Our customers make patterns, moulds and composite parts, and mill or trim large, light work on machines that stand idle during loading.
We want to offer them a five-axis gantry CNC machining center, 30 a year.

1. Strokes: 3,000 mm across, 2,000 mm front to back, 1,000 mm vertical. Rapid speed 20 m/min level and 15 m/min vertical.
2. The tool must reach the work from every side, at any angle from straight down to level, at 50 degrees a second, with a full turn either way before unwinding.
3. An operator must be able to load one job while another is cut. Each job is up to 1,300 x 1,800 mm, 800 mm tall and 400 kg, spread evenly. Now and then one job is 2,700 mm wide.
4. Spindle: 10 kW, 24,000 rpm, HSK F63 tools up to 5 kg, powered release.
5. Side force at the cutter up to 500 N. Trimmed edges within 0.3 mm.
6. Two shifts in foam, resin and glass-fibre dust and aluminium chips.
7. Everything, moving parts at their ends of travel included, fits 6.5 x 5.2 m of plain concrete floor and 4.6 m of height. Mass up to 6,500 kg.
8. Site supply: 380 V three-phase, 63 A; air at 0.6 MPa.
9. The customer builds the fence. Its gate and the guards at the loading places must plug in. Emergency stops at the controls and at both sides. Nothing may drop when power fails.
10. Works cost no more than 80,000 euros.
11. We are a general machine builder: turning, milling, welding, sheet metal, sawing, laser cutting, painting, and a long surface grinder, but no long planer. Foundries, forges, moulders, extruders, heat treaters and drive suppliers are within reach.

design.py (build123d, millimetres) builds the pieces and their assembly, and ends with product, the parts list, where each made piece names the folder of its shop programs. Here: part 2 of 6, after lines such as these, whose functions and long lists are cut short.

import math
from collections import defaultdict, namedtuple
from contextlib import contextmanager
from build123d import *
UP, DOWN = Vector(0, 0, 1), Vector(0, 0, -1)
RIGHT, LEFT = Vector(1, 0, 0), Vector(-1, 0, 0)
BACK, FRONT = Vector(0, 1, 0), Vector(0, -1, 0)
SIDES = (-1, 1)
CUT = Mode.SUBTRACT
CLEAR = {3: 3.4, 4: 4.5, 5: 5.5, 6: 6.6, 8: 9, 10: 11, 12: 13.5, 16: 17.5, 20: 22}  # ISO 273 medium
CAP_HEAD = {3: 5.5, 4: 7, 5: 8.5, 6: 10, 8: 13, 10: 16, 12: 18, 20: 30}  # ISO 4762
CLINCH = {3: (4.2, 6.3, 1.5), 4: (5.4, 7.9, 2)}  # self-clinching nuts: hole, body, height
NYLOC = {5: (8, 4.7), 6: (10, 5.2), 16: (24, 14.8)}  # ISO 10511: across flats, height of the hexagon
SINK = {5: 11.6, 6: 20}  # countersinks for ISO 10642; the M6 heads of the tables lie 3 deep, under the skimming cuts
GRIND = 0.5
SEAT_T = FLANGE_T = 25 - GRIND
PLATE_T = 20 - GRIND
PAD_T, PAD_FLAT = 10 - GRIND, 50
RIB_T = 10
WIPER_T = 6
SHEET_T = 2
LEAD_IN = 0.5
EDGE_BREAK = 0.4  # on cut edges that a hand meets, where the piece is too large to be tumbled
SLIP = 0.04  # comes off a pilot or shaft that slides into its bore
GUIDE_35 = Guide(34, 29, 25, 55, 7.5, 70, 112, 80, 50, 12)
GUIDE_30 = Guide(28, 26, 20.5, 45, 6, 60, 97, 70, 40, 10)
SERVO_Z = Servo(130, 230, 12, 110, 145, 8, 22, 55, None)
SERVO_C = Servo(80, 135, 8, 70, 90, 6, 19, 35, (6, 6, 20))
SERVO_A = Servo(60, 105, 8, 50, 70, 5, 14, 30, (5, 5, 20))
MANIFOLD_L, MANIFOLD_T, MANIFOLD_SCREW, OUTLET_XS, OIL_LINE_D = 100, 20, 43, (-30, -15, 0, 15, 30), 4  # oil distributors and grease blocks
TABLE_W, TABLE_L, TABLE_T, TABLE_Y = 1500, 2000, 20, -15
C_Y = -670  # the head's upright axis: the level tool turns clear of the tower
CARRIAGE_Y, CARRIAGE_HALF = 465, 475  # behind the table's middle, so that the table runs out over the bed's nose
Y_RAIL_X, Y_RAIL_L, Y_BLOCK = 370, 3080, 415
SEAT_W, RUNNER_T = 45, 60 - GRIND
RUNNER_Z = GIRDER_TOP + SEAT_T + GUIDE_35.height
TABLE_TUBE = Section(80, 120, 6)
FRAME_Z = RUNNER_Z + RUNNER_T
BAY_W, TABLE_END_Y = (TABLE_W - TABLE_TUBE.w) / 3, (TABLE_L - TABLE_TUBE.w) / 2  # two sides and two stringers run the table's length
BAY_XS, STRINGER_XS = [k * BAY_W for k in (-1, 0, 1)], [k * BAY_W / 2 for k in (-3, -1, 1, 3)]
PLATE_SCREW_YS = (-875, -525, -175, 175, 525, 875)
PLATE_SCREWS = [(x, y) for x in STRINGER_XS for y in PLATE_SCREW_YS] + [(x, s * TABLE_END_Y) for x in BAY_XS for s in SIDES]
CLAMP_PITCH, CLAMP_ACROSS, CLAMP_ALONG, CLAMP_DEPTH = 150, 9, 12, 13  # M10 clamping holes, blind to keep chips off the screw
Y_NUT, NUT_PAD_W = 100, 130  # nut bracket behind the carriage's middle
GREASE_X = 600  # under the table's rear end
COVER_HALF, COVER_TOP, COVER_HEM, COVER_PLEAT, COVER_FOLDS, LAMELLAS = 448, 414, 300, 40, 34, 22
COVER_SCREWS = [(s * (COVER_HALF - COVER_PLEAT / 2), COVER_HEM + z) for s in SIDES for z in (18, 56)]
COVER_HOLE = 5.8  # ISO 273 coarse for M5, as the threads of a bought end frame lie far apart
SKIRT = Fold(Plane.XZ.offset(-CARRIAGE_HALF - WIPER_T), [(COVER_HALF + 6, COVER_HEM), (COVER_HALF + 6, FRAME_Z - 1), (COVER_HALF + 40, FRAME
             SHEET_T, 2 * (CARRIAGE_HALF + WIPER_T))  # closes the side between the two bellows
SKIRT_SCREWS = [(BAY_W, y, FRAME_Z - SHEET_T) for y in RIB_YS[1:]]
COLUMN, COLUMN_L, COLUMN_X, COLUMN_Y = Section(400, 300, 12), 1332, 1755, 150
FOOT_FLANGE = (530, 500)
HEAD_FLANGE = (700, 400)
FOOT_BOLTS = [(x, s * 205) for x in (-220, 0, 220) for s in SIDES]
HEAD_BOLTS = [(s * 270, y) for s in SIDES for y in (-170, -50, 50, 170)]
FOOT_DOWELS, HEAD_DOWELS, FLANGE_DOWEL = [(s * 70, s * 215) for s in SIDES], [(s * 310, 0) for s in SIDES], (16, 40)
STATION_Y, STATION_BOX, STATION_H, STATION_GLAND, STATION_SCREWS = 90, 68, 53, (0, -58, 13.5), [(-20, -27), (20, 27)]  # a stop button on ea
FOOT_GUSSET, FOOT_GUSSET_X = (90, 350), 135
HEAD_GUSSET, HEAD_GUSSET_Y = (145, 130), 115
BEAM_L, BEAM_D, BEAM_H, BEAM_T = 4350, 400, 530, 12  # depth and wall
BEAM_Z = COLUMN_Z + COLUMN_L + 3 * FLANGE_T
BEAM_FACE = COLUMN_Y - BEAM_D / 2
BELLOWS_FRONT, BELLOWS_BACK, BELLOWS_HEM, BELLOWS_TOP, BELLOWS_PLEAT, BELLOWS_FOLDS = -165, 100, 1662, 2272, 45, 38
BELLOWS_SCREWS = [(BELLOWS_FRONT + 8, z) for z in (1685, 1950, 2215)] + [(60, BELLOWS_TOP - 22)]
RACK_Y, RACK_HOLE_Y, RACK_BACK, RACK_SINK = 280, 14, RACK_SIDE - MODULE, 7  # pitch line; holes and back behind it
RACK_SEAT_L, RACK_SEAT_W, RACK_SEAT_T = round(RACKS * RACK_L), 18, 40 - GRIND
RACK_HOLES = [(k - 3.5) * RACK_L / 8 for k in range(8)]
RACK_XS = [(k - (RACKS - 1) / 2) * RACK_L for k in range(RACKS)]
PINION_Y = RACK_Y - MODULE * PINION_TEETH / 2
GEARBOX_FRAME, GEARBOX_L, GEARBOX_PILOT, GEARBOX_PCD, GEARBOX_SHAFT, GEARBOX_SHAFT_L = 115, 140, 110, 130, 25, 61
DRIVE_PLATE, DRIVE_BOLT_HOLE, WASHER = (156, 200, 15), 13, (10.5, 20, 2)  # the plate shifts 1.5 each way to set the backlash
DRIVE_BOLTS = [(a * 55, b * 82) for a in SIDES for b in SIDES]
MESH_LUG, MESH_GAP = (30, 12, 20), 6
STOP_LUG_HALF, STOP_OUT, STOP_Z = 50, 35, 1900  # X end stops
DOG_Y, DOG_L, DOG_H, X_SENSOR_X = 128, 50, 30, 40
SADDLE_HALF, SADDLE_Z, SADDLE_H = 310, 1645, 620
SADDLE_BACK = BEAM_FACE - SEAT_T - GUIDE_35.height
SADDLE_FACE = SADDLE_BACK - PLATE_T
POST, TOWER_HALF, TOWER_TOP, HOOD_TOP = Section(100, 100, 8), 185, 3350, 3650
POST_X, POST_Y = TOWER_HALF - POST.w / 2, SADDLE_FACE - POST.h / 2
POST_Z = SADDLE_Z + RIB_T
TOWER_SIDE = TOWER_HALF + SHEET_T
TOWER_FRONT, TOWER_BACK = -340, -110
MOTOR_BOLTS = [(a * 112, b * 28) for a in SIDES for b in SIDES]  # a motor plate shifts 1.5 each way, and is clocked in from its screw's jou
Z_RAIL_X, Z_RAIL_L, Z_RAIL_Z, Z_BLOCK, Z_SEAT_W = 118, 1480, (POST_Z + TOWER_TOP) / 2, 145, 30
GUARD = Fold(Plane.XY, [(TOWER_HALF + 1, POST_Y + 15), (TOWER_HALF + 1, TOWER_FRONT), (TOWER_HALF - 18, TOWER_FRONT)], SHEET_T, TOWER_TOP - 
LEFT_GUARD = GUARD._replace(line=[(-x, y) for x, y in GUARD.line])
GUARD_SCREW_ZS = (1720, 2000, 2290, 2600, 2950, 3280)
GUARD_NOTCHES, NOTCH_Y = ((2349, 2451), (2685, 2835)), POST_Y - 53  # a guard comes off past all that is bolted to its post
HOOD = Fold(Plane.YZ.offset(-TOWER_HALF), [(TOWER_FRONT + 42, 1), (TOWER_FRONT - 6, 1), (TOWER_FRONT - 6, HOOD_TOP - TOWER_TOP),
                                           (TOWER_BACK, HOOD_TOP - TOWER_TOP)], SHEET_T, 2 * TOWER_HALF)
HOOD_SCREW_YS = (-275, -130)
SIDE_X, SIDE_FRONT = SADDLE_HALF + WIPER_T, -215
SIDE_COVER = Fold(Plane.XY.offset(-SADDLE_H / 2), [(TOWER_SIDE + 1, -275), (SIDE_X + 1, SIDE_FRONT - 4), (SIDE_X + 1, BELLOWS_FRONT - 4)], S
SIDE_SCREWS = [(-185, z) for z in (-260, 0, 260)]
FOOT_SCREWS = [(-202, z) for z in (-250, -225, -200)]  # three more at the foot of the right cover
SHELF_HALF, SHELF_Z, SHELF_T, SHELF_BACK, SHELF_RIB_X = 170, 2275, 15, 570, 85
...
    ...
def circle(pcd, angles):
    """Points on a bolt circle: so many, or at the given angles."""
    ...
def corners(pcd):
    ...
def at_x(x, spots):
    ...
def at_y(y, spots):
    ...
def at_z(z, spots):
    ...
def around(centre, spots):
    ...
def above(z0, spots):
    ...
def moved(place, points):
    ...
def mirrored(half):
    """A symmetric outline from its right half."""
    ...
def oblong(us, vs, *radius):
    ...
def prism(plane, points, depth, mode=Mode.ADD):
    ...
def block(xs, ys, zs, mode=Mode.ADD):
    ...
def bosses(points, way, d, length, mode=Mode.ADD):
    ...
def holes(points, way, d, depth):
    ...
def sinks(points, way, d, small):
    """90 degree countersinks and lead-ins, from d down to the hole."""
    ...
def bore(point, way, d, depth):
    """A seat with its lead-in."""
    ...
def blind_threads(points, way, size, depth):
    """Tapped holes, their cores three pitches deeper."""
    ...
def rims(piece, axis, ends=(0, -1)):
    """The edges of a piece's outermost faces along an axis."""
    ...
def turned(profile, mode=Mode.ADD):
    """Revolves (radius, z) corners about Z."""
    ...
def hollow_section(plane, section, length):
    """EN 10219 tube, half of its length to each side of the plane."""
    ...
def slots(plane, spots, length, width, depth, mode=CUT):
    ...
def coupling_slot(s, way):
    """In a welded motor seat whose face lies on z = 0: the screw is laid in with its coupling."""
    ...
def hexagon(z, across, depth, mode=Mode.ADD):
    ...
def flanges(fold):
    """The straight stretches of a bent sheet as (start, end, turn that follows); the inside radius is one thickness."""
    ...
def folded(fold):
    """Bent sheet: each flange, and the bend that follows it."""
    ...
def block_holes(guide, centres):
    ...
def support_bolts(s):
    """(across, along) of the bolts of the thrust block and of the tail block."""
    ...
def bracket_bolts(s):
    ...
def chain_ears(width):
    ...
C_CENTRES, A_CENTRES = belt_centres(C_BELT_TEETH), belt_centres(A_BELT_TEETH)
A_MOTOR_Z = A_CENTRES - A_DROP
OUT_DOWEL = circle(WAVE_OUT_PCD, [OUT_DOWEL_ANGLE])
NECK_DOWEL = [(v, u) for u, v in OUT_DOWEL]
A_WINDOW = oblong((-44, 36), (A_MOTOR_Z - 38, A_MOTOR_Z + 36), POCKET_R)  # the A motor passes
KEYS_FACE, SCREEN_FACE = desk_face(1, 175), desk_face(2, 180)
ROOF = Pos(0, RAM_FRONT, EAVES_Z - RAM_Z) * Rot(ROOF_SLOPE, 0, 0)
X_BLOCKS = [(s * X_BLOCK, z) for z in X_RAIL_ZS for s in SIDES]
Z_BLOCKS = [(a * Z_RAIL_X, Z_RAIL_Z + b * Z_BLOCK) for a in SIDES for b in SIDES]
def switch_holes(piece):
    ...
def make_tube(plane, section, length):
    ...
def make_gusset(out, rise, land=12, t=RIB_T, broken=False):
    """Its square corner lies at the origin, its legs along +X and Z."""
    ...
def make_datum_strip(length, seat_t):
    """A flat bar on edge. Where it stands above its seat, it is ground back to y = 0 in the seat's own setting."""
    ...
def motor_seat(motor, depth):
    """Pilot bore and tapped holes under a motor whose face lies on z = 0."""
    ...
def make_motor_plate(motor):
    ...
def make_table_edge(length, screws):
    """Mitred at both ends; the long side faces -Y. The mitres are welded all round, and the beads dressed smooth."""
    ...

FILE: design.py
def make_table_end():
    return make_table_edge(TABLE_W, [x - GREASE_X for x in both(MANIFOLD_SCREW)])


def make_table_side():
    return make_table_edge(TABLE_L, ())


def make_table_stringer():
    return make_tube(Plane.XZ, TABLE_TUBE, TABLE_L - 2 * TABLE_TUBE.w)


def make_table_rib():
    with BuildPart() as rib:
        hollow_section(Plane.YZ, TABLE_TUBE, BAY_W - TABLE_TUBE.w)
        holes([(0, 0, -TABLE_TUBE.h / 2)], UP, 6, TABLE_TUBE.wall)  # vent, and thread for a skirt
    return rib.part


def make_table_pad(length, screws):
    """The pads are ground parallel to the runners: the plate lies on them alone."""
    with BuildPart() as pad:
        block(both(length / 2), both(PAD_FLAT / 2), (0, PAD_T))
        holes([(x, 0, PAD_T) for x in screws], DOWN, 6, PAD_T)
    return pad.part


def make_table_long_pad():
    return make_table_pad(2 * TABLE_END_Y - PAD_FLAT, PLATE_SCREW_YS)


def make_table_end_pad():
    return make_table_pad(3 * BAY_W + PAD_FLAT, BAY_XS)


def make_table_runner():
    edge = GUIDE_35.block_w / 2 - GRIND
    with BuildPart() as runner:
        block((edge - GUIDE_35.block_w, edge), both(CARRIAGE_HALF), (0, RUNNER_T))
        holes(at_z(0, block_holes(GUIDE_35, [(0, s * Y_BLOCK) for s in SIDES])), UP, CLEAR[8], RUNNER_T)
    return runner.part


def make_table_datum_strip():
    return make_datum_strip(2 * CARRIAGE_HALF, RUNNER_T)


def make_table_nut_pad():
    with BuildPart() as pad:
        block(both(NUT_PAD_W / 2), (-TABLE_TUBE.w / 2, Y_NUT + NUT_BRACKET_T / 2 + 10), (0, RUNNER_T))
        holes([(x, Y_NUT + y, 0) for x, y in bracket_bolts(SCREW_Y)], UP, CLEAR[10], RUNNER_T)
    return pad.part


def make_table_bellows_plate():
    inner = COVER_HALF - COVER_PLEAT - 3
    with BuildPart() as plate:
        prism(Plane.XZ.offset(-WIPER_T / 2), mirrored([(inner, RUNNER_Z + 2, 3), (inner, COVER_HEM), (COVER_HALF + 4, COVER_HEM), (COVER_HALF + 4, FRAME_Z, 5)]), WIPER_T)
        holes(at_y(WIPER_T / 2, COVER_SCREWS), FRONT, COVER_HOLE, WIPER_T)
    return plate.part


def make_table_skirt():
    with BuildPart() as skirt:
        folded(SKIRT)
        chamfer(rims(skirt, Axis.X, [-1]) + rims(skirt, Axis.Y) + rims(skirt, Axis.Z, [0]), EDGE_BREAK)
        holes(SKIRT_SCREWS, UP, CLEAR[6], SHEET_T)
    return skirt.part


def make_table_plate():
    """Once the machine is levelled, its own spindle skims the top true to X and Y."""
    clamps = [(spot.position.X, spot.position.Y, TABLE_T) for spot in GridLocations(CLAMP_PITCH, CLAMP_PITCH, CLAMP_ACROSS, CLAMP_ALONG)]
    with BuildPart() as plate:
        prism(Plane.XY, oblong(both(TABLE_W / 2), both(TABLE_L / 2), 3), TABLE_T)
        chamfer(rims(plate, Axis.Z), EDGE_BREAK)
        holes(at_z(TABLE_T, PLATE_SCREWS), DOWN, CLEAR[6], TABLE_T)
        sinks(at_z(TABLE_T, PLATE_SCREWS), DOWN, SINK[6], CLEAR[6])
        blind_threads(clamps, DOWN, 10, CLAMP_DEPTH)
        sinks(clamps, DOWN, 10 + 2 * EDGE_BREAK, 10)
    return plate.part


# ================================================================ ball screw supports; the screw lies along Z, the seat toward -Y
def bearing_block():
    foot = BLOCK_FOOT_H - SCREW_H
    prism(Plane.XY, mirrored([(BLOCK_FOOT_HALF, -SCREW_H), (BLOCK_FOOT_HALF, foot), (BLOCK_HALF, foot, 11), (BLOCK_HALF, BLOCK_TOP, 20)]), BLOCK_T)
    holes([(a * BLOCK_BOLT, foot, (BLOCK_T + b * BLOCK_BOLT_PITCH) / 2) for a in SIDES for b in SIDES], FRONT, CLEAR[10], BLOCK_FOOT_H)
    holes([(0, BUFFER_UP, 0)], UP, 8, BLOCK_T)


def make_thrust_block(s):
    with BuildPart() as housing:
        bearing_block()
        bore((0, 0, BLOCK_T), DOWN, s.bearing_d, BLOCK_T - THRUST_WALL)  # H7, for the paired bearings
        holes([(0, 0, 0)], UP, s.bearing_d - 7, THRUST_WALL)
        blind_threads(at_z(BLOCK_T, corners(BEARING_CAP_PCD)), DOWN, 6, 15)
    return housing.part


def make_tail_block(s):
    with BuildPart() as housing:
        bearing_block()
        bore((0, 0, BLOCK_T), DOWN, s.bearing_d, BLOCK_T)  # H7; the outer ring floats
    return housing.part


def make_nut_bracket(s):
    with BuildPart() as bracket:
        prism(Plane.XY.offset(-NUT_BRACKET_T / 2), mirrored([(s.bracket_w / 2, -NUT_BRACKET_LOW, 15), (s.bracket_w / 2, s.reach - SHIM_T)]), NUT_BRACKET_T)
        bore((0, 0, -NUT_BRACKET_T / 2), UP, s.nut_d, NUT_BRACKET_T)
        blind_threads(at_z(-NUT_BRACKET_T / 2, circle(s.pcd, s.angles)), UP, s.screw, 22)
        blind_threads(at_y(s.reach - SHIM_T, bracket_bolts(s)), FRONT, 10, 24)
    return bracket.part


def make_nut_shim(s):
    """The fitter brings its thickness to the gap that he finds, so that the nut runs without side load."""
    with BuildPart() as shim:
        prism(Plane.XZ, oblong(both(s.bracket_w / 2), both(NUT_BRACKET_T / 2), 3), SHIM_T)
        holes(at_y(0, bracket_bolts(s)), FRONT, CLEAR[10], SHIM_T)
    return shim.part


def make_bearing_cap(s):
    spigot, r = BLOCK_T - THRUST_WALL - 2 * s.bearing_w + CAP_GAP, s.bearing_d / 2
    with BuildPart() as cap:
        turned([(r - 4, -spigot), (r - 0.1, -spigot), (r - 0.1, 0), (BLOCK_HALF - 1, 0), (BLOCK_HALF - 1, BEARING_CAP_T - 1), (BLOCK_HALF - 2, BEARING_CAP_T), (r - 4, BEARING_CAP_T)])
        holes(at_z(0, corners(BEARING_CAP_PCD)), UP, CLEAR[6], BEARING_CAP_T)
    return cap.part


def make_sleeve(inside, outside, length):
    with BuildPart() as sleeve:
        turned([(inside / 2, 0), (outside / 2, 0), (outside / 2, length - LEAD_IN), (outside / 2 - LEAD_IN, length), (inside / 2, length)])
    return sleeve.part


def make_bearing_spacer(s):
    return make_sleeve(s.journal + 0.1, s.journal + 9, LOCK_NUT_AT - 2 * s.bearing_w)


def make_y_thrust_block():
    return make_thrust_block(SCREW_Y)


def make_z_thrust_block():
    return make_thrust_block(SCREW_Z)


def make_y_tail_block():
    return make_tail_block(SCREW_Y)


def make_z_tail_block():
    return make_tail_block(SCREW_Z)


def make_y_nut_bracket():
    return make_nut_bracket(SCREW_Y)


def make_z_nut_bracket():
    return make_nut_bracket(SCREW_Z)


def make_y_nut_shim():
    return make_nut_shim(SCREW_Y)


def make_z_nut_shim():
    return make_nut_shim(SCREW_Z)


def make_y_bearing_cap():
    return make_bearing_cap(SCREW_Y)


def make_z_bearing_cap():
    return make_bearing_cap(SCREW_Z)


def make_y_bearing_spacer():
    return make_bearing_spacer(SCREW_Y)


def make_z_bearing_spacer():
    return make_bearing_spacer(SCREW_Z)


# ================================================================ columns and beam
def make_column():
    with BuildPart() as column:
        hollow_section(Plane.XY, COLUMN, COLUMN_L)
        holes(at_x(COLUMN.w / 2, around((STATION_Y, 0), STATION_SCREWS)), LEFT, 4, COLUMN.wall)
    return column.part


def make_flange(size, bolts, d, dowels):
    """Its joint face is ground after welding."""
    with BuildPart() as flange:
        prism(Plane.XY, oblong(both(size[0] / 2), both(size[1] / 2), 5), FLANGE_T)
        prism(Plane.XY, oblong(both(150), both(45), 40), FLANGE_T, CUT)  # vent and hand hole
        chamfer(rims(flange, Axis.Z), EDGE_BREAK)
        holes(at_z(0, bolts), UP, d, FLANGE_T)
        holes(at_z(0, dowels), UP, FLANGE_DOWEL[0], FLANGE_T)
    return flange.part


def make_column_seat():
    return make_flange(FOOT_FLANGE, FOOT_BOLTS, 20, FOOT_DOWELS)


def make_column_foot():
    return make_flange(FOOT_FLANGE, FOOT_BOLTS, CLEAR[20], FOOT_DOWELS)


def make_column_head():
    return make_flange(HEAD_FLANGE, HEAD_BOLTS, CLEAR[20], HEAD_DOWELS)


def make_beam_pad():
    return make_flange(HEAD_FLANGE, HEAD_BOLTS, 20, HEAD_DOWELS)


def make_foot_gusset():
    return make_gusset(*FOOT_GUSSET, broken=True)


def make_head_gusset():
    return make_gusset(HEAD_GUSSET[0], -HEAD_GUSSET[1])


def make_beam_web():
    with BuildPart() as web:
        Box(BEAM_L, BEAM_T, BEAM_H)
        chamfer(rims(web, Axis.Y), EDGE_BREAK)
    return web.part


def make_beam_chord():
    with BuildPart() as chord:
        Box(BEAM_L, BEAM_D - 2 * BEAM_T, BEAM_T)
        Hole(7)  # vent
    return chord.part


def make_beam_diaphragm():
    w, h, snipe = BEAM_D / 2 - BEAM_T, BEAM_H / 2 - BEAM_T, 20
    with BuildPart() as plate:
        prism(Plane.YZ.offset(-RIB_T / 2), mirrored([(w - snipe, -h), (w, snipe - h), (w, h - snipe), (w - snipe, h)]), RIB_T)
        slots(Plane.YZ.offset(-RIB_T / 2), [(0, z) for z in (-150, 0, 150)], 240, 95, RIB_T)
    return plate.part


def make_beam_end_plate():
    with BuildPart() as plate:
        prism(Plane.YZ.offset(-RIB_T / 2), [(BELLOWS_FRONT - 2, BELLOWS_HEM - BEAM_Z - 2, 3), (BEAM_FACE + BEAM_D + 12, BELLOWS_HEM - BEAM_Z - 2, 10),
                                            (BEAM_FACE + BEAM_D + 12, BEAM_H + 12, 10), (BELLOWS_BACK + 10, BELLOWS_TOP - BEAM_Z + 2, 10),
                                            (BELLOWS_FRONT - 2, BELLOWS_TOP - BEAM_Z + 2, 3)], RIB_T)
        chamfer(rims(plate, Axis.X), EDGE_BREAK)
        holes(at_x(-RIB_T / 2, above(BEAM_Z, BELLOWS_SCREWS)), RIGHT, CLEAR[5], RIB_T)
    return plate.part


def make_rack_seat():
    with BuildPart() as seat:
        block(both(RACK_SEAT_L / 2), (RACK_BACK - GRIND - RACK_SEAT_W, RACK_BACK - GRIND), (0, RACK_SEAT_T))
        blind_threads([(x + u, RACK_HOLE_Y, RACK_SEAT_T) for x in RACK_XS for u in RACK_HOLES], DOWN, 6, 16)
    return seat.part


def make_rack_datum_strip():
    return make_datum_strip(RACK_SEAT_L, RACK_SEAT_T)


def make_buffer_post():
    with BuildPart() as post:
        block(both(10), (-60, 0), both(40))
        holes([(-10, -STOP_OUT, 0)], RIGHT, 8, 20)
    return post.part


def make_switch_dog():
    with BuildPart() as dog:
        block(both(DOG_L / 2), both(10), (0, DOG_H))
    return dog.part


def make_chain_tray():
    with BuildPart() as tray:
        folded(TRAY)
        chamfer(rims(tray, Axis.X) + rims(tray, Axis.Z, [-1]), EDGE_BREAK)
    return tray.part


def make_tray_bracket():
    with BuildPart() as bracket:
        prism(Plane.YZ.offset(-WIPER_T / 2), [(0, 0), (TRAY_REACH, 0), (TRAY_REACH, -15), (15, -110), (0, -110)], WIPER_T)
    return bracket.part


def make_chain_anchor():
    w, h = X_CHAIN_W / 2 + 1, ANCHOR_RISE + CHAIN_H / 2 + 1
    with BuildPart() as anchor:
        prism(Plane.YZ, mirrored([(w, h), (w, 0), (w + CHAIN_EAR + 10, 0), (w + CHAIN_EAR + 10, h + 15, 8)]), -WIPER_T)
        holes(at_x(0, around((0, ANCHOR_RISE), chain_ears(X_CHAIN_W))), LEFT, 5, WIPER_T)
    return anchor.part


# ================================================================ saddle and tower; the saddle plate's heights count from its lower edge
def make_saddle_plate():
    supports = [(x, 0, Z_NUT - SADDLE_Z + z) for bolts in support_bolts(SCREW_Z) for x, z in bolts]
    with BuildPart() as plate:
        prism(Plane.XZ, mirrored([(SADDLE_HALF, 0), (SADDLE_HALF, SADDLE_H), (TOWER_HALF, SADDLE_H, 10), (TOWER_HALF, TOWER_TOP - SADDLE_Z)]), PLATE_T)
        chamfer(rims(plate, Axis.Y), EDGE_BREAK)
        holes(at_y(0, above(SADDLE_Z, block_holes(GUIDE_35, X_BLOCKS))), FRONT, CLEAR[8], PLATE_T)
        holes(supports, FRONT, 10, PLATE_T)
        sinks(supports, FRONT, 10 + 2 * EDGE_BREAK, 10)
        holes([(x, 0, SADDLE_OIL_Z - SADDLE_Z) for x in both(MANIFOLD_SCREW)], FRONT, 5, PLATE_T)
        switch_holes("Saddle plate")
        holes([(POST_X, 0, LOOM_Z - SADDLE_Z)], FRONT, LOOM_HOLE, PLATE_T)
    return plate.part


def make_z_screw_pad():
    """Ground in one setting with the Z rail seats."""
    with BuildPart() as pad:
        block(both(BLOCK_FOOT_HALF), both(PAD_FLAT / 2), (-PAD_T, 0))
        holes([(a * BLOCK_BOLT, b * BLOCK_BOLT_PITCH / 2, 0) for a, b in square(2)], DOWN, CLEAR[10], PAD_T)
    return pad.part


def make_cylinder_arm_pad():
    top = CYLINDER_Z - ARM_PLATE_T
    with BuildPart() as pad:
        block((0, PAD_T), both(ARM_PAD_W / 2), (-ARM_DROP, 0))
        holes(at_x(0, around((-POST_Y, -top), ARM_SCREWS)), RIGHT, CLEAR[8], PAD_T)
        holes(at_x(0, around((-POST_Y, -top), ARM_DOWELS)), RIGHT, ARM_DOWEL[0], PAD_T)
    return pad.part


def make_tower_post(side):
    length = TOWER_TOP - POST_Z

    def through(spots, d):
        holes(at_x(side * TOWER_HALF, above(POST_Z, spots)), LEFT * side, d, POST.wall)

    with BuildPart() as post:
        hollow_section(Plane((side * POST_X, POST_Y, length / 2)), POST, length)
        through([(POST_Y, z) for z in GUARD_SCREW_ZS], 5)
        through(ARM_SCREWS, 8)
        through(ARM_DOWELS, ARM_DOWEL[0])
        if side > 0:
            through(around((POST_Y, CHAIN_ARM_TOP), CHAIN_ARM_SCREWS), 6)
            through([(POST_Y, LOOM_Z)], LOOM_HOLE)
            holes([(POST_X, SADDLE_FACE, LOOM_Z - POST_Z)], FRONT, LOOM_HOLE, POST.wall)
        else:
            through([(POST_Y, REGULATOR_Z + s * REGULATOR_SCREW) for s in SIDES], 5)
    return post.part


def make_left_tower_post():
    return make_tower_post(-1)


def make_right_tower_post():
    return make_tower_post(1)


def make_tower_guard(side, fold):
    with BuildPart() as guard:
        folded(fold)
        for low, top in GUARD_NOTCHES:
            block((side * TOWER_HALF, side * TOWER_SIDE), (NOTCH_Y, SADDLE_FACE), (low - POST_Z, top - POST_Z), CUT)
        chamfer(rims(guard, Axis.Z) + rims(guard, Axis.Y, [-1]) + rims(guard, Axis((0, 0, 0), LEFT * side), [-1]), EDGE_BREAK)
        holes(at_x(side * TOWER_SIDE, above(POST_Z, GUARD_SCREWS)), LEFT * side, CLEAR[5], SHEET_T)
    return guard.part


def make_left_tower_guard():
    return make_tower_guard(-1, LEFT_GUARD)


def make_right_tower_guard():
    return make_tower_guard(1, GUARD)


def make_tower_sill():
    with BuildPart() as sill:
        prism(Plane.XY, mirrored([(TOWER_HALF, TOWER_FRONT - SADDLE_FACE, 3), (TOWER_HALF, 0)]), RIB_T)
    return sill.part


def make_tower_cap():
    with BuildPart() as cap:
        block(both(TOWER_HALF), (TOWER_FRONT + 44 - Z_SCREW_Y, TOWER_BACK - Z_SCREW_Y), (-PLATE_T, 0))
        coupling_slot(SCREW_Z, -1)
        chamfer(rims(cap, Axis.Z), EDGE_BREAK)
        holes(at_z(0, MOTOR_BOLTS), DOWN, 10, PLATE_T)
        for s in SIDES:
            blind_threads([(s * TOWER_HALF, y - Z_SCREW_Y, -PLATE_T / 2) for y in HOOD_SCREW_YS], LEFT * s, 5, 12)
    return cap.part


def make_z_motor_plate():
    return make_motor_plate(SERVO_Z)


def make_motor_hood():
    with BuildPart() as hood:
        folded(HOOD)
        chamfer(rims(hood, Axis.Y, [-1]), EDGE_BREAK)
    return hood.part


def make_motor_hood_cheek():
    plane = Plane.YZ.offset(-SHEET_T / 2)
    with BuildPart() as cheek:
        prism(plane, oblong((TOWER_FRONT - 7, TOWER_BACK), (0, HOOD_TOP - TOWER_TOP + 1), 4), SHEET_T)
        slots(plane, [(POST_Y - 20, 150 + 22 * k) for k in range(5)], 130, 8, SHEET_T)  # vents
        chamfer(rims(cheek, Axis.X), EDGE_BREAK)
        holes([(-SHEET_T / 2, y, PLATE_T / 2) for y in HOOD_SCREW_YS], RIGHT, CLEAR[5], SHEET_T)
    return cheek.part


def make_saddle_cheek():
    low, top, inner = -SADDLE_H / 2, BELLOWS_TOP - SADDLE_Z - SADDLE_H / 2 + 1, BELLOWS_FRONT + BELLOWS_PLEAT + 6
    with BuildPart() as cheek:
        prism(Plane.YZ.offset(-WIPER_T / 2), [(SIDE_FRONT, low), (inner, low), (inner, top - BELLOWS_PLEAT - 8, 5), (BELLOWS_BACK + 4, top - BELLOWS_PLEAT - 8),
                                              (BELLOWS_BACK + 4, top), (BELLOWS_FRONT - 2, top), (BELLOWS_FRONT - 2, -low), (SIDE_FRONT, -low)], WIPER_T)
        chamfer(rims(cheek, Axis.X), EDGE_BREAK)
        holes(at_x(-WIPER_T / 2, SIDE_SCREWS + FOOT_SCREWS), RIGHT, 5, WIPER_T)
        holes(at_x(-WIPER_T / 2, above(SADDLE_Z + SADDLE_H / 2, BELLOWS_SCREWS)), RIGHT, CLEAR[5], WIPER_T)
    return cheek.part


def make_saddle_cover():
    with BuildPart() as cover:
        folded(SIDE_COVER)
        holes(at_x(SIDE_X, SIDE_SCREWS), RIGHT, CLEAR[5], SHEET_T)
    return cover.part


def make_right_saddle_cover():
    with BuildPart() as cover:
        add(make_saddle_cover())
        holes(at_x(SIDE_X, FOOT_SCREWS), RIGHT, CLEAR[5], SHEET_T)
    return cover.part


def make_saddle_cover_lid():
    inner, corner, end = SIDE_COVER.line
    with BuildPart() as lid:
        prism(Plane.XY.offset(-SHEET_T / 2), [inner, corner, end, (SADDLE_HALF - 8, end[1]), (SADDLE_HALF - 8, SADDLE_FACE - 1), (inner[0], SADDLE_FACE - 1)], SHEET_T)
    return lid.part


def make_saddle_shelf():
    with BuildPart() as shelf:
        prism(Plane.XY, mirrored([(SHELF_HALF, SADDLE_BACK), (SHELF_HALF, SHELF_BACK, 20)]), SHELF_T)
        prism(Plane((0, PINION_Y, 0)), oblong(both(56), both(56), 8), SHELF_T, CUT)  # the pinion and the gearbox's screws pass
        prism(Plane((0, SADDLE_BACK, 0)), oblong(both(OIL_WAY[0] / 2), both(OIL_WAY[1]), 8), SHELF_T, CUT)
        prism(Plane((LOOM_X, X_CHAIN_Y, 0)), oblong((-35, 45), both(X_CHAIN_W / 2), 12), SHELF_T, CUT)  # cable way
        chamfer(rims(shelf, Axis.Z), EDGE_BREAK)
        holes(at_z(0, around((0, PINION_Y), DRIVE_BOLTS)), UP, 10, SHELF_T)
        switch_holes("Saddle shelf")
        holes([(OILER_AT[0], OILER_AT[1] + s * OILER_SCREW, 0) for s in SIDES], UP, 5, SHELF_T)
    return shelf.part


def make_pinion_guard():
    with BuildPart() as guard:
        folded(PINION_GUARD)
        holes([(0, PINION_Y, PINION_GUARD.width + PINION_OIL_Z - SHELF_Z)], FRONT, OIL_GROMMET_HOLE, PINION_Y)  # for the line that oils the teeth
    return guard.part


def make_gearbox_plate():
    w, length, t = DRIVE_PLATE
    with BuildPart() as plate:
        prism(Plane.XY, oblong(both(w / 2), both(length / 2), 8), -t)
        bore((0, 0, 0), DOWN, GEARBOX_PILOT, t)
        holes(at_z(0, corners(GEARBOX_PCD)), DOWN, CLEAR[8], t)
        holes(at_z(0, DRIVE_BOLTS), DOWN, DRIVE_BOLT_HOLE, t)
    return plate.part


def make_mesh_lug():
    """Its screw pushes the gearbox plate toward the rack, and takes the teeth's thrust."""
    w, t, h = MESH_LUG
    with BuildPart() as lug:
        block(both(w / 2), (-t, 0), (0, h))
        holes([(0, 0, DRIVE_PLATE[2] / 2)], FRONT, 6, t)
    return lug.part


def make_shelf_rib():
    return make_gusset(420, 520, 20, broken=True)


def make_saddle_stop_lug():
    with BuildPart() as lug:
        block(both(STOP_LUG_HALF), (0, 65), both(20))
    return lug.part


def make_cylinder_arm_cheek():
    with BuildPart() as cheek:
        prism(Plane.YZ.offset(-BRACKET_T / 2), [(SADDLE_FACE - 8, 0), (CYLINDER_Y + 60, 0), (CYLINDER_Y + 60, -15), (POST_Y - 50, -ARM_DROP), (SADDLE_FACE - 8, -ARM_DROP)], BRACKET_T)
        holes(at_x(-BRACKET_T / 2, above(CYLINDER_Z - ARM_PLATE_T, ARM_SCREWS)), RIGHT, CLEAR[8], BRACKET_T)
        holes(at_x(-BRACKET_T / 2, above(CYLINDER_Z - ARM_PLATE_T, ARM_DOWELS)), RIGHT, ARM_DOWEL[0], BRACKET_T)
    return cheek.part


def make_cylinder_arm():
    """The origin lies on the cylinder's axis."""
    inner, rear = ARM_ROOT - CYLINDER_X, SADDLE_FACE - 8 - CYLINDER_Y
    with BuildPart() as arm:
        prism(Plane.XY.offset(-ARM_PLATE_T / 2), [(inner, rear), (inner, 60), (-48, -48, 25), (48, -48, 25), (48, 48, 25), (-15, rear)], ARM_PLATE_T)
        chamfer(rims(arm, Axis.Z), EDGE_BREAK)
        holes([(0, 0, -ARM_PLATE_T / 2)], UP, 46, ARM_PLATE_T)
        holes(at_z(-ARM_PLATE_T / 2, square(CYLINDER_HOLES)), UP, CLEAR[8], ARM_PLATE_T)
    return arm.part


def make_cylinder_arm_gusset():
    return make_gusset(58, 5 - ARM_DROP)

def make_chain_arm(root):
    x = Z_CHAIN_X - root
    with BuildPart() as arm:
        folded(CHAIN_ARM)
        chamfer(rims(arm, Axis.X, [-1]) + rims(arm, Axis.Z, [0]), EDGE_BREAK)
        prism(Plane((x, 0, 0)), oblong(both(Z_CHAIN_W / 2 + 1), both(CHAIN_H / 2 + 1), 2), -CHAIN_ARM.t, CUT)
        holes(at_z(0, around((x, 0), chain_ears(Z_CHAIN_W))), DOWN, CLEAR[5], CHAIN_ARM.t)
    return arm.part


def make_tower_chain_arm():
    return make_chain_arm(TOWER_HALF)


def make_ram_chain_arm():
    return make_chain_arm(RAM_HALF)


def make_chain_arm_foot():
    with BuildPart() as foot:
        prism(Plane.YZ, oblong(both(CHAIN_ARM_W / 2), (-CHAIN_ARM_H - 6, 0), 3), WIPER_T)
        holes(at_x(0, CHAIN_ARM_SCREWS), RIGHT, CLEAR[6], WIPER_T)
        holes([(0, 0, LOOM_Z - CHAIN_ARM_TOP)], RIGHT, LOOM_HOLE, WIPER_T)
    return foot.part


# ================================================================ ram; heights count from its underside
def make_ram_back():
    bar_screws = [(s * RAM_BAR_SCREW_X, -PLATE_T, z - RAM_Z) for s in SIDES for z in RAM_BAR_ZS]
    with BuildPart() as plate:
        block(both(RAM_HALF), (-PLATE_T, 0), (0, RAM_TOP - RAM_Z))
        slots(Plane.XZ, [(0, Z_RAIL_Z - RAM_Z)], *OIL_WAY, PLATE_T)
        chamfer(rims(plate, Axis.Y), EDGE_BREAK)
        holes(at_y(0, above(RAM_Z, block_holes(GUIDE_30, Z_BLOCKS))), FRONT, CLEAR[8], PLATE_T)
        holes([(x, 0, Z_NUT - RAM_Z + z) for x, z in bracket_bolts(SCREW_Z)], FRONT, CLEAR[10], PLATE_T)
        holes(bar_screws, BACK, CLEAR[5], PLATE_T)
        sinks(bar_screws, BACK, SINK[5], CLEAR[5])
        holes([(x, 0, RAM_OIL_Z - RAM_Z) for x in both(MANIFOLD_SCREW)], FRONT, 5, PLATE_T)
    return plate.part


def make_ram_runner():
    edge = GUIDE_30.block_w / 2 - GRIND
    with BuildPart() as runner:
        block((edge - GUIDE_30.block_w, edge), (0, RAM_RUNNER_T), both(RAM_RUNNER_L / 2))
        holes(at_y(0, block_holes(GUIDE_30, [(0, s * Z_BLOCK) for s in SIDES])), BACK, CLEAR[8], RAM_RUNNER_T)
    return runner.part


def make_ram_datum_strip():
    return make_datum_strip(RAM_RUNNER_L, RAM_RUNNER_T)


def make_ram_side(side):
    x = side * RAM_HALF
    eaves = [(y, EAVES_Z - RAM_Z + (y - RAM_FRONT) * ROOF_RISE) for y in (RAM_FACE, RAM_SIDE_FRONT)]
    with BuildPart() as plate:
        prism(Plane.YZ.offset(x), [(RAM_SIDE_FRONT, 0), (RAM_FACE, 0), *eaves], -side * RIB_T)
        holes(at_x(x, above(RAM_Z, ROD_SCREWS)), LEFT * side, 8, RIB_T)
        holes([(x, RAM_FRONT + y, z) for y, z in RAM_COVER_SCREWS], LEFT * side, 5, RIB_T)
        blind_threads(moved(ROOF, [p for p in ROOF_SCREWS if p[0] * side > 0]), -Plane(ROOF).z_dir, 5, 12)
        if side > 0:
            holes([(x, C_Y + y, CHAIN_ARM_TOP - RAM_Z + z) for y, z in CHAIN_ARM_SCREWS], LEFT, 6, RIB_T)
            holes([(x, C_Y, LOOM_Z - RAM_Z)], LEFT, LOOM_HOLE, RIB_T)
    return plate.part


def make_left_ram_side():
    return make_ram_side(-1)


def make_right_ram_side():
    return make_ram_side(1)


def make_ram_floor():
    """The origin lies on the C axis."""
    half, front = RAM_HALF - RIB_T, RAM_FRONT - C_Y + 3
    with BuildPart() as floor:
        prism(Plane.XY, mirrored([(RAM_HALF - RAM_BEVEL, front), (half, front + RAM_BEVEL - RIB_T), (half, RAM_FACE - C_Y)]), FLANGE_T)
        bore((0, 0, 0), UP, WAVE_BODY, FLANGE_T)
        holes(at_z(0, circle(WAVE_PCD, 12)), UP, 6, FLANGE_T)
        holes([(v, C_CENTRES + u, 0) for u, v in C_POSTS], UP, 6, FLANGE_T)
        switch_holes("Ram floor")
    return floor.part


def make_coil_ledge():
    with BuildPart() as ledge:
        block(both(LEDGE_T / 2), (LEDGE_YS[0] - LEDGE_T, LEDGE_YS[1] + LEDGE_T), (-LEDGE_T, 0))
        holes([(0, y, 0) for y in LEDGE_YS], DOWN, 5, LEDGE_T)
    return ledge.part


def make_coil_tray():
    """The origin lies on the C axis."""
    half, front = RAM_HALF - RIB_T - 2, RAM_FRONT - C_Y + 5
    with BuildPart() as tray:
        prism(Plane.XY, mirrored([(RAM_HALF - RAM_BEVEL, front), (half, front + RAM_BEVEL - RIB_T), (half, -front, 10)]), SHEET_T)
        holes([(0, 0, 0)], UP, LOOM_HOLE, SHEET_T)
        holes(at_z(0, COIL_TRAY_SCREWS), UP, CLEAR[5], SHEET_T)
    return tray.part


def make_coil_tube():
    d, wall, length = COIL_TUBE
    with BuildPart() as tube:
        turned(oblong((d / 2 - wall, d / 2), (-length, 0)))
    return tube.part


def cover_eaves(cover):
    """Each flat outer face of the ram's cover, with its upper edge."""
    spots = [(a + b) / 2 + UP.cross(b - a).normalized() * SHEET_T + UP * RAM_BEVEL for a, b, _ in flanges(RAM_COVER)]
    faces = [cover.faces().sort_by_distance(spot)[0] for spot in spots]
    return [(face, face.edges().sort_by(Axis.Z)[-1]) for face in faces]


def make_ram_cover():
    with BuildPart() as cover:
        folded(RAM_COVER)
        chamfer(rims(cover, Axis.Z, [0]) + rims(cover, Axis.Y, [-1]), EDGE_BREAK)
        chamfer([edge for _, edge in cover_eaves(cover)], EDGE_BREAK)
        for s in SIDES:
            holes(at_x(s * RAM_HALF, RAM_COVER_SCREWS), RIGHT * s, CLEAR[5], SHEET_T)
    return cover.part


def make_ram_roof():
    half = RAM_HALF + SHEET_T
    with BuildPart() as roof:
        prism(Plane.XY, mirrored([(half - RAM_BEVEL, 0), (half, RAM_BEVEL * ROOF_RUN), (half, (RAM_FACE - RAM_FRONT) * ROOF_RUN - 1)]), SHEET_T)
        chamfer(rims(roof, Axis.Z), EDGE_BREAK)
        holes(ROOF_SCREWS, UP, CLEAR[5], SHEET_T)
    return roof.part


def make_rod_bracket_foot():
    with BuildPart() as foot:
        prism(Plane.YZ, oblong(both(48), (-ROD_DROP, 0), 4), BRACKET_T)
        holes([(0, y - CYLINDER_Y, z - ROD_Z) for y, z in ROD_SCREWS], RIGHT, CLEAR[8], BRACKET_T)
    return foot.part


def make_rod_bracket():
    with BuildPart() as shelf:
        prism(Plane.XY, [(BRACKET_T, -45), (ROD_OUT - RAM_HALF, -45, 8), (ROD_OUT - RAM_HALF, 45, 8), (BRACKET_T, 45)], -BRACKET_T)
        holes([(CYLINDER_X - RAM_HALF, 0, 0)], DOWN, CLEAR[16], BRACKET_T)  # the rod finds its own place before its nut is tightened
    return shelf.part


def make_rod_bracket_gusset():
    return make_gusset(ROD_OUT - RAM_HALF - BRACKET_T - 8, BRACKET_T + 4 - ROD_DROP)


# ================================================================ head; heights count from its top, y from the C axis
def make_c_motor_plate():
    with BuildPart() as plate:
        prism(Plane.XY, oblong(both(48), both(82), 8), -SERVO_PLATE_T)
        motor_seat(SERVO_C, SERVO_PLATE_T)
        slots(Plane.XY, C_POSTS, 13, 7, -SERVO_PLATE_T)  # to tension the belt
    return plate.part


def make_c_motor_post():
    return make_sleeve(7, 18, C_POST_L)


def make_a_motor_plate():
    with BuildPart() as plate:
        prism(Plane.XY, oblong((-94, 41), both(40), 6), -SERVO_PLATE_T)
        motor_seat(SERVO_A, SERVO_PLATE_T)
        slots(Plane.XY, A_PLATE_SCREWS, 13, 7, -SERVO_PLATE_T)  # to tension the belt
    return plate.part


def make_neck_ring():
    r, relief, spigot, low = NECK_D / 2, WAVE_SHAFT / 2 + 2, (NECK_SPIGOT - SLIP) / 2, -NECK_SPIGOT_L
    pilot, top = WAVE_OUT_D / 2, NECK_T + PILOT_L
    with BuildPart() as ring:
        turned([(LINER_D / 2, low), (spigot - LEAD_IN, low), (spigot, low + LEAD_IN), (spigot, 0), (r, 0), (r, top - 1), (r - 1, top),
                (pilot + LEAD_IN, top), (pilot, top - LEAD_IN), (pilot, NECK_T), (relief, NECK_T), (relief, NECK_T - 2), (LINER_D / 2, NECK_T - 2)])
        holes(at_z(0, circle(WAVE_OUT_PCD, 12)), UP, CLEAR[6], NECK_T)
        holes(at_z(0, NECK_DOWEL), UP, DOWEL_D, NECK_T)
        holes([(0, 0, low)], UP, *COLLAR_SEAT)
    return ring.part


def make_liner(collar, seat):
    """Keeps the cables off the spinning bore of a reducer. Its collar seats on z = 0."""
    r, rim, low, top = (LINER_D - SLIP) / 2, collar[0] / 2, -collar[1], seat - LINER_END
    with BuildPart() as liner:
        turned([(LINER_BORE / 2, low), (rim, low), (rim, 0), (r, 0), (r, top - LEAD_IN), (r - LEAD_IN, top), (LINER_BORE / 2, top)])
    return liner.part


def make_cable_liner():
    """Shut in between neck ring and shoulder."""
    return make_liner(LINER_COLLAR, COLLAR_Z)


def make_a_cable_liner():
    with BuildPart() as liner:
        add(make_liner(A_LINER_FLANGE, WAVE_OUT + A_LINER_Z))
        holes([(x, 0, 0) for x in both(A_LINER_SCREW)], DOWN, CLEAR[4], A_LINER_FLANGE[1])
    return liner.part


def make_head_shoulder():
    with BuildPart() as shoulder:
        block(both(HEAD_HALF), (ARM_BACK, 0), (-SHOULDER_H, 0))
        bosses([(0, 0, 0)], DOWN, 2 * HEAD_HALF, SHOULDER_H)
        block(both(SHOULDER_ROOM), (ARM_BACK, 0), (-SHOULDER_H, -SHOULDER_WALL), CUT)
        holes([(0, 0, -SHOULDER_H)], UP, 2 * SHOULDER_ROOM, SHOULDER_H - SHOULDER_WALL)
        bore((0, 0, 0), DOWN, NECK_SPIGOT, SPIGOT_SEAT_L)
        holes([(0, 0, 0)], DOWN, SHOULDER_BORE, SHOULDER_WALL)
        holes(at_z(0, circle(WAVE_OUT_PCD, 12)), DOWN, CLEAR[6], SHOULDER_WALL)
        holes(at_z(0, NECK_DOWEL), DOWN, DOWEL_D, DIAMOND_HOLE)
        blind_threads([(0, HEAD_SENSOR_R, 0)], DOWN, 8, 23)  # its screw trips the C reference switches
        blind_threads(at_z(-SHOULDER_H, LID_SCREWS), UP, 5, 12)
        blind_threads(at_y(ARM_BACK, SHOULDER_SCREWS), BACK, 8, 20)
        for point, depth in zip(at_y(ARM_BACK, SHOULDER_DOWELS), (DOWEL_L / 2 + 2, DIAMOND_SHANK)):
            holes([point], BACK, DOWEL_D, depth)
    return shoulder.part


def make_shoulder_lid():
    with BuildPart() as lid:
        block(both(HEAD_HALF), (ARM_BACK + 0.5, 0), (-LID_T, 0))
        bosses([(0, 0, 0)], DOWN, 2 * HEAD_HALF, LID_T)
        holes(at_z(0, LID_SCREWS), DOWN, CLEAR[5], LID_T)
    return lid.part


def arm_outline(inset=0, top=0):
    """The arm seen from the front, or a pocket that keeps inset from its edge and begins top below its upper end."""
    slant = math.atan2(HEAD_CHIN_H, HEAD_HALF - HEAD_CHIN)
    return mirrored([(HEAD_CHIN - inset * math.tan(slant / 2), inset - HEAD_H, HEAD_CORNER - inset),
                     (HEAD_HALF - inset, HEAD_CHIN_H - HEAD_H + inset * math.tan(math.pi / 4 - slant / 2), HEAD_CORNER - inset),
                     (HEAD_HALF - inset, -max(inset, top), POCKET_R) if inset else (HEAD_HALF, 0)])


def arm_profile():
    """The arm's own outline: its two upper corners are broken."""
    chin, cheek, top = arm_outline()[:3]
    return mirrored([chin, cheek, (*top, EDGE_BREAK)])


def belt_room():
    """The arm's long pocket, drawn in at the waist."""
    chin, cheek, top = arm_outline(ARM_RIM)[:3]
    wide, step = HEAD_HALF - ARM_RIM, WAIST_RIM - ARM_RIM
    waist = [(wide, POCKET_R - ARM_LEDGE), (wide - step, POCKET_R - ARM_LEDGE + step), (wide - step, -WAIST_TOP - step), (wide, -WAIST_TOP)]
    return mirrored([chin, cheek, *((x, z, POCKET_R) for x, z in waist), top])


def make_head_arm():
    """Its back lies on y = 0."""
    front = Plane.XZ.offset(ARM_T)
    with BuildPart() as arm:
        prism(Plane.XZ, arm_profile(), ARM_T)
        prism(front, belt_room(), ARM_FLOOR - ARM_T, CUT)
        prism(front, arm_outline(ARM_RIM, ARM_LEDGE), ARM_WALL - ARM_T, CUT)
        prism(Plane.XZ, A_WINDOW, ARM_FLOOR, CUT)
        holes([(HEAD_LOOM_X, 0, A_MOTOR_Z)], FRONT, HEAD_LOOM_D, ARM_FLOOR)
        bore((0, 0, -A_DROP), FRONT, WAVE_BODY, ARM_WALL)
        holes([(x, 0, z - A_DROP) for x, z in circle(WAVE_PCD, 12)], FRONT, 6, ARM_WALL)
        switch_holes("Head arm")
        holes([(v, 0, A_MOTOR_Z + u) for u, v in A_PLATE_SCREWS], FRONT, 6, ARM_FLOOR)
        holes([(v, 0, u - A_DROP) for u, v in GUARD_POSTS], FRONT, 5, ARM_FLOOR)
        holes(at_y(0, SHOULDER_SCREWS), FRONT, CLEAR[8], ARM_FLOOR)
        for point, depth in zip(at_y(0, SHOULDER_DOWELS), (DOWEL_L / 2 + 2, DIAMOND_HOLE)):
            holes([point], FRONT, DOWEL_D, depth)
        blind_threads(at_y(-ARM_T, HEAD_COVER_SCREWS), BACK, 5, 13)
    return arm.part


def make_a_belt_guard():
    """The origin lies on the A axis, the motor toward +X."""
    with BuildPart() as guard:
        prism(Plane.XY, [(-62, 67, 55), (-62, -67, 55), (A_CENTRES + 28, -26, 22), (A_CENTRES + 28, 26, 22)], BELT_GUARD_T)
        holes([(0, 0, 0)], UP, LINER_D + 2, BELT_GUARD_T)
        holes(at_z(0, GUARD_POSTS), UP, CLEAR[5], BELT_GUARD_T)
    return guard.part


def make_head_cover():
    with BuildPart() as cover:
        prism(Plane.XZ, arm_outline(), HEAD_COVER_T)
        chamfer(cover.faces().sort_by(Axis.Y)[0].edges(), HEAD_BEVEL)
        for inset, depth in HEAD_COVER_POCKETS:
            prism(Plane.XZ, arm_outline(inset), depth, CUT)
        holes(at_y(0, HEAD_COVER_SCREWS), FRONT, CLEAR[5], HEAD_COVER_GRIP)
        holes(at_y(-HEAD_COVER_GRIP, HEAD_COVER_SCREWS), FRONT, 9.5, HEAD_COVER_T)
    return cover.part


def dowel_slot():
    u, v = SPINDLE_DOWELS[1]
    with BuildSketch(Plane((v, u, SPINDLE_PLATE_T), x_dir=(v, u, 0), z_dir=UP)) as slot:
        SlotOverall(DOWEL_SLOT_L, DOWEL_D)
    return slot.sketch.face()


def make_spindle_plate():
    """In the reducer's frame: z = 0 lies on its output, and the spindle's tail toward +Y."""
    top, under, t = Plane.XY.offset(SPINDLE_PLATE_T), Plane.XY.offset(-PILOT_L), SPINDLE_PLATE_T + PILOT_L
    with BuildPart() as plate:
        prism(under, oblong(both(SPINDLE_PLATE_HALF), both(SPINDLE_PLATE_HALF), 12), t)
        bore(under.origin, UP, WAVE_OUT_D, PILOT_L)
        holes([(0, 0, 0)], UP, WAVE_SHAFT + 4, 2)
        prism(top, mirrored(LINE_WAY), -LINE_WAY_DEPTH, CUT)
        holes([(0, 0, A_LINER_Z)], UP, A_LINER_FLANGE[0] + 2, t)
        bore((0, 0, A_LINER_Z), DOWN, LINER_D, A_LINER_Z)
        blind_threads([(x, 0, A_LINER_Z) for x in both(A_LINER_SCREW)], DOWN, 4, 9)
        holes(at_z(0, circle(WAVE_OUT_PCD, 12)), UP, CLEAR[6], t)
        holes(at_z(SPINDLE_PLATE_T, circle(WAVE_OUT_PCD, 12)), DOWN, 11, SPINDLE_SINK)
        holes(at_z(0, OUT_DOWEL), UP, DOWEL_D, DIAMOND_SHANK)
        holes([(v, u, SPINDLE_PLATE_T) for u, v in SPINDLE_DOWELS[:1]], DOWN, DOWEL_D, DOWEL_L / 2 + 2)
        extrude(dowel_slot(), amount=DOWEL_L / 2 + 1, dir=DOWN, mode=CUT)
        blind_threads([(v, u, SPINDLE_PLATE_T) for u, v in SPINDLE_SCREWS], DOWN, 8, 20)
        blind_threads(at_z(-PILOT_L, circle(2 * HEAD_SENSOR_R, [A_DOG_ANGLE])), UP, 8, 23)  # its screw trips the A limit switches
    return plate.part


# ================================================================ console and cabinet
def make_console_base():
    w, depth, t = CONSOLE_BASE
    with BuildPart() as base:
        prism(Plane.XY, oblong(both(w / 2), both(depth / 2), 25), t)
        chamfer(rims(base, Axis.Z), EDGE_BREAK)
        holes([(x + a, y + b, 0) for x, y in CASTORS for a, b in square(CASTOR_HOLES)], UP, CLEAR[6], t)
    return base.part


def make_console_post():
    low, top = CASTOR_H + CONSOLE_BASE[2], DESK_Z - DESK_FLANGE[2]
    with BuildPart() as post:
        hollow_section(Plane.XY.offset((low + top) / 2), STAND, top - low)
        holes([(0, STAND.h / 2, CONDUIT_Z)], FRONT, CONDUIT_BORE, STAND.wall)
        holes(at_y(STAND.h / 2, around((0, CONDUIT_Z), square(FITTING_HOLES))), FRONT, 4, STAND.wall)
    return post.part


def make_console_flange():
    xs, ys, t = DESK_FLANGE
    with BuildPart() as flange:
        prism(Plane.XY, oblong(xs, ys, 20), -t)
        holes([(0, 0, 0)], DOWN, DESK_HOLE, t)
    return flange.part


def make_console_floor():
    with BuildPart() as floor:
        folded(DESK_FLOOR)
        chamfer(rims(floor, Axis.Y, [0]), EDGE_BREAK)
        holes([(0, 0, 0)], UP, DESK_HOLE, DESK_FLOOR_T)
        holes([(*DESK_EARTH_AT, 0)], UP, CLEAR[5], DESK_FLOOR_T)
        holes(DESK_SCREWS, FRONT, CLINCH[4][0], DESK_FLOOR_T)
    return floor.part


def make_console_desk():
    with BuildPart() as desk:
        folded(DESK)
        for face in (KEYS_FACE, SCREEN_FACE):
            prism(Plane(face), oblong(both(PANEL_W / 2 - PANEL_LIP + 1), both(PANEL_H / 2 - PANEL_LIP + 1), 2), -SHEET_T, CUT)
            holes(moved(face, at_z(0, PANEL_SCREWS)), -Plane(face).z_dir, CLINCH[4][0], SHEET_T)
        holes(moved(SCREEN_FACE, [(x, BUTTON_Y, 0) for x in BUTTON_XS]), -Plane(SCREEN_FACE).z_dir, BUTTON_HOLE, SHEET_T)
        holes(DESK_SCREWS, FRONT, CLINCH[4][0], SHEET_T)
    return desk.part


def make_console_cheek():
    (front, _), (_, knee), (foot, sill), (brow, top) = DESK_LINE[:4]
    with BuildPart() as cheek:
        prism(Plane.YZ.offset(-SHEET_T / 2), [(front - 1, 0, 2), (front - 1, knee + 1, 4), (foot - 1, sill + 1, 2), (brow - 1, top + 1, 4), (DESK_BACK, top + 1, 4), (DESK_BACK, 0, 4)], SHEET_T)
        chamfer(rims(cheek, Axis.X), EDGE_BREAK)
        holes([(-SHEET_T / 2, HANDWHEEL_AT[0], HANDWHEEL_AT[1] + s * HANDWHEEL_SCREW) for s in SIDES], RIGHT, CLEAR[4], SHEET_T)  # the handwheel hangs on either side
        holes([(-SHEET_T / 2, *LEAD_HOLE)], RIGHT, LEAD_HOLE_D, SHEET_T)
    return cheek.part


def make_console_back():
    with BuildPart() as back:
        prism(Plane.XZ, oblong(both(DESK_HALF), (6, DESK_LINE[3][1] - 4), 4), -SHEET_T)
        slots(Plane.XZ, [(s * 90, 400 + 20 * k) for s in SIDES for k in range(5)], 130, 6, -SHEET_T)  # vents
        chamfer(rims(back, Axis.Y), EDGE_BREAK)
        holes([(x, 0, z) for x, y, z in DESK_SCREWS], BACK, CLEAR[4], SHEET_T)
    return back.part


def make_cabinet_plinth():
    with BuildPart() as plinth:
        hollow_section(Plane.YZ, PLINTH, CABINET_W)
        chamfer(rims(plinth, Axis.X), EDGE_BREAK)
    return plinth.part


def make_cabinet_floor():
    with BuildPart() as floor:
        prism(Plane.XY, oblong(both(CABINET_W / 2), both(CABINET_D / 2), 4), -SHEET_T)
        chamfer(rims(floor, Axis.Z), EDGE_BREAK)
        holes([(*FLOOR_WAY, 0)], DOWN, FLOOR_WAY_D, SHEET_T)
    return floor.part


def make_cabinet_roof():
    with BuildPart() as roof:
        prism(Plane.XY, oblong(both(CABINET_W / 2), both(CABINET_D / 2), 4), CABINET_ROOF_T)
        prism(Plane((*RISER_AT, 0)), oblong(both(RISER.w / 2 - 4), both(RISER.h / 2 - 4), 4), CABINET_ROOF_T, CUT)
        chamfer(rims(roof, Axis.Z), EDGE_BREAK)
    return roof.part


def make_cabinet_shell():
    wall, right = -CABINET_W / 2, CABINET_W / 2 - SHEET_T
    with BuildPart() as shell:
        folded(CABINET)
        holes(DOOR_SCREWS, BACK, CLINCH[4][0], SHEET_T)
        holes([(wall, *MAINS_AT)], RIGHT, GLAND_HOLE, SHEET_T)
        holes([(wall, *CONDUIT_AT)], RIGHT, CONDUIT_BORE, SHEET_T)
        holes(at_x(wall, around(CONDUIT_AT, square(FITTING_HOLES))), RIGHT, CLINCH[4][0], SHEET_T)
        holes(at_x(wall, GUARD_SOCKETS), RIGHT, BUTTON_HOLE, SHEET_T)
        for x, (y, z) in ((wall, FAN_AT), (right, INLET_AT)):
            prism(Plane.YZ.offset(x).shift_origin((x, y, z)), oblong(both(FAN_WINDOW / 2), both(FAN_WINDOW / 2), 15), SHEET_T, CUT)
            holes(at_x(x, around((y, z), square(FAN_HOLES))), RIGHT, CLINCH[4][0], SHEET_T)
        holes(at_x(right, around(AIR_UNIT_AT, AIR_UNIT_SCREWS)), RIGHT, CLINCH[4][0], SHEET_T)
        holes(at_x(right, around(VALVE_AT, VALVE_SCREWS)), RIGHT, CLINCH[3][0], SHEET_T)
        holes(at_x(right, AIR_LEADS), RIGHT, LEAD_HOLE_D, SHEET_T)
    return shell.part


def make_cabinet_rail():
    with BuildPart() as rail:
        folded(CABINET_RAIL)
    return rail.part


def make_cabinet_front():
    """The door: hinged at its left edge, and screwed shut at its right."""
    with BuildPart() as front:
        prism(Plane.XZ, oblong(both(DOOR_HALF), (0, CABINET_H), 4), SHEET_T)
        chamfer(rims(front, Axis.Y), EDGE_BREAK)
        holes([(x, 0, z) for x, y, z in DOOR_SCREWS], FRONT, CLEAR[4], SHEET_T)
        holes(at_y(0, [BREAKER_AT]), FRONT, 2 * BREAKER_SHAFT, SHEET_T)
        holes([(BREAKER_AT[0] + x, 0, BREAKER_AT[1]) for x in both(HANDLE_SCREW)], FRONT, CLEAR[4], SHEET_T)
        holes(at_y(0, [LAMP_AT]), FRONT, BUTTON_HOLE, SHEET_T)
        holes(at_y(0, [FRONT_EARTH_AT]), FRONT, CLEAR[5], SHEET_T)
    return front.part


def make_door_upright():
    with BuildPart() as upright:
        hollow_section(Plane.XY, DOOR_TUBE, CABINET_H - 2 * DOOR_FRAME_Z + DOOR_TUBE.h)
    return upright.part


def make_door_rail():
    with BuildPart() as rail:
        hollow_section(Plane.YZ, DOOR_TUBE, 2 * DOOR_FRAME_X - DOOR_TUBE.w)
    return rail.part


def make_door_stop():
    """The door's screws draw it on to the cabinet, and that sets the gasket's squeeze."""
    with BuildPart() as strip:
        block(both(DOOR_STOP_W / 2), (0, DOOR_GAP), (GASKET_Z, CABINET_H - GASKET_Z))
        holes([(0, 0, z) for x, y, z in DOOR_SCREWS], BACK, CLEAR[4], DOOR_GAP)
    return strip.part


def device_screws(name):
    size, spots = DEVICES[name]
    return [(x, z + s * (size.h / 2 + DEVICE_TAB)) for x, z in spots for s in SIDES]


def make_mounting_plate():
    with BuildPart() as plate:
        folded(GEAR_PLATE)
        holes(at_y(GEAR_Y, [spot for name in DEVICES for spot in device_screws(name)]), BACK, 5, GEAR_PLATE.t)
        holes([(EARTH_AT[0] + x, GEAR_Y, EARTH_AT[1]) for x in both(EARTH_BAR_SCREW)], BACK, 8, GEAR_PLATE.t)  # masked under the earth bar
        holes([(BOARD_AT[0] + x, GEAR_Y, BOARD_AT[1] + z) for x, z in BOARD_HOLES], BACK, 3, GEAR_PLATE.t)
    return plate.part


def make_cable_riser():
    with BuildPart() as riser:
        hollow_section(Plane.XY, RISER, RISER_L)
    return riser.part


def make_riser_cap():
    with BuildPart() as cap:
        prism(Plane.XY, oblong(both(RISER.w / 2), both(RISER.h / 2), 4), SHEET_T)
        holes([(0, 0, SHEET_T)], DOWN, RISER_HOLE, SHEET_T)
    return cap.part


def make_brake_board():
    with BuildPart() as board:
        block(both(BOARD_SIZE[0] / 2), both(BOARD_SIZE[1] / 2), (0, BOARD_SIZE[2]))
        holes(at_z(0, BOARD_HOLES), UP, 3.2, BOARD_SIZE[2])
    return board.part


# ================================================================ bought: fasteners
def shank(d, length):
    return [(0, -length), (d / 2 - 0.5, -length), (d / 2, 0.5 - length)]


def make_cap_screw(d, length):  # ISO 4762
    r = CAP_HEAD[d] / 2
    with BuildPart() as screw:
        turned([*shank(d, length), (d / 2, 0), (r, 0), (r, 0.9 * d), (r - 0.1 * d, d), (0, d)])
        hexagon(d, 0.8 * d, -0.55 * d, CUT)
    return screw.part


def make_button_screw(d, length):  # ISO 7380
    r, h = {4: 3.8, 5: 4.75, 6: 5.25}[d], 0.55 * d
    with BuildPart() as screw:
        turned([*shank(d, length), (d / 2, 0), (r, 0), (r, 0.2 * h), (0.8 * r, 0.65 * h), (0.45 * r, h), (0, h)])
        hexagon(h, 0.6 * d, -0.7 * h, CUT)
    return screw.part


def make_sunk_screw(d, length):  # ISO 10642
    with BuildPart() as screw:
        turned([*shank(d, length), (d / 2, -0.62 * d), (1.12 * d, 0), (0, 0)])
        hexagon(0, 0.66 * d, -0.4 * d, CUT)
    return screw.part


def make_set_screw(d, length):  # ISO 4026
    with BuildPart() as screw:
        turned([*shank(d, length), (d / 2, 0), (0, 0)])
        hexagon(0, d / 2, -d / 2, CUT)
    return screw.part


def make_nut(d, across, height):  # ISO 4032, ISO 4035
    with BuildPart() as nut:
        hexagon(0, across, height)
        Hole(d / 2)
    return nut.part


def make_nyloc_nut(d):  # ISO 10511
    across, h = NYLOC[d]
    with BuildPart() as nut:
        hexagon(0, across, h)
        turned([(0, h), (0.47 * across, h), (0.4 * across, h + 0.3 * d), (0, h + 0.3 * d)])
        Hole(d / 2)
    return nut.part
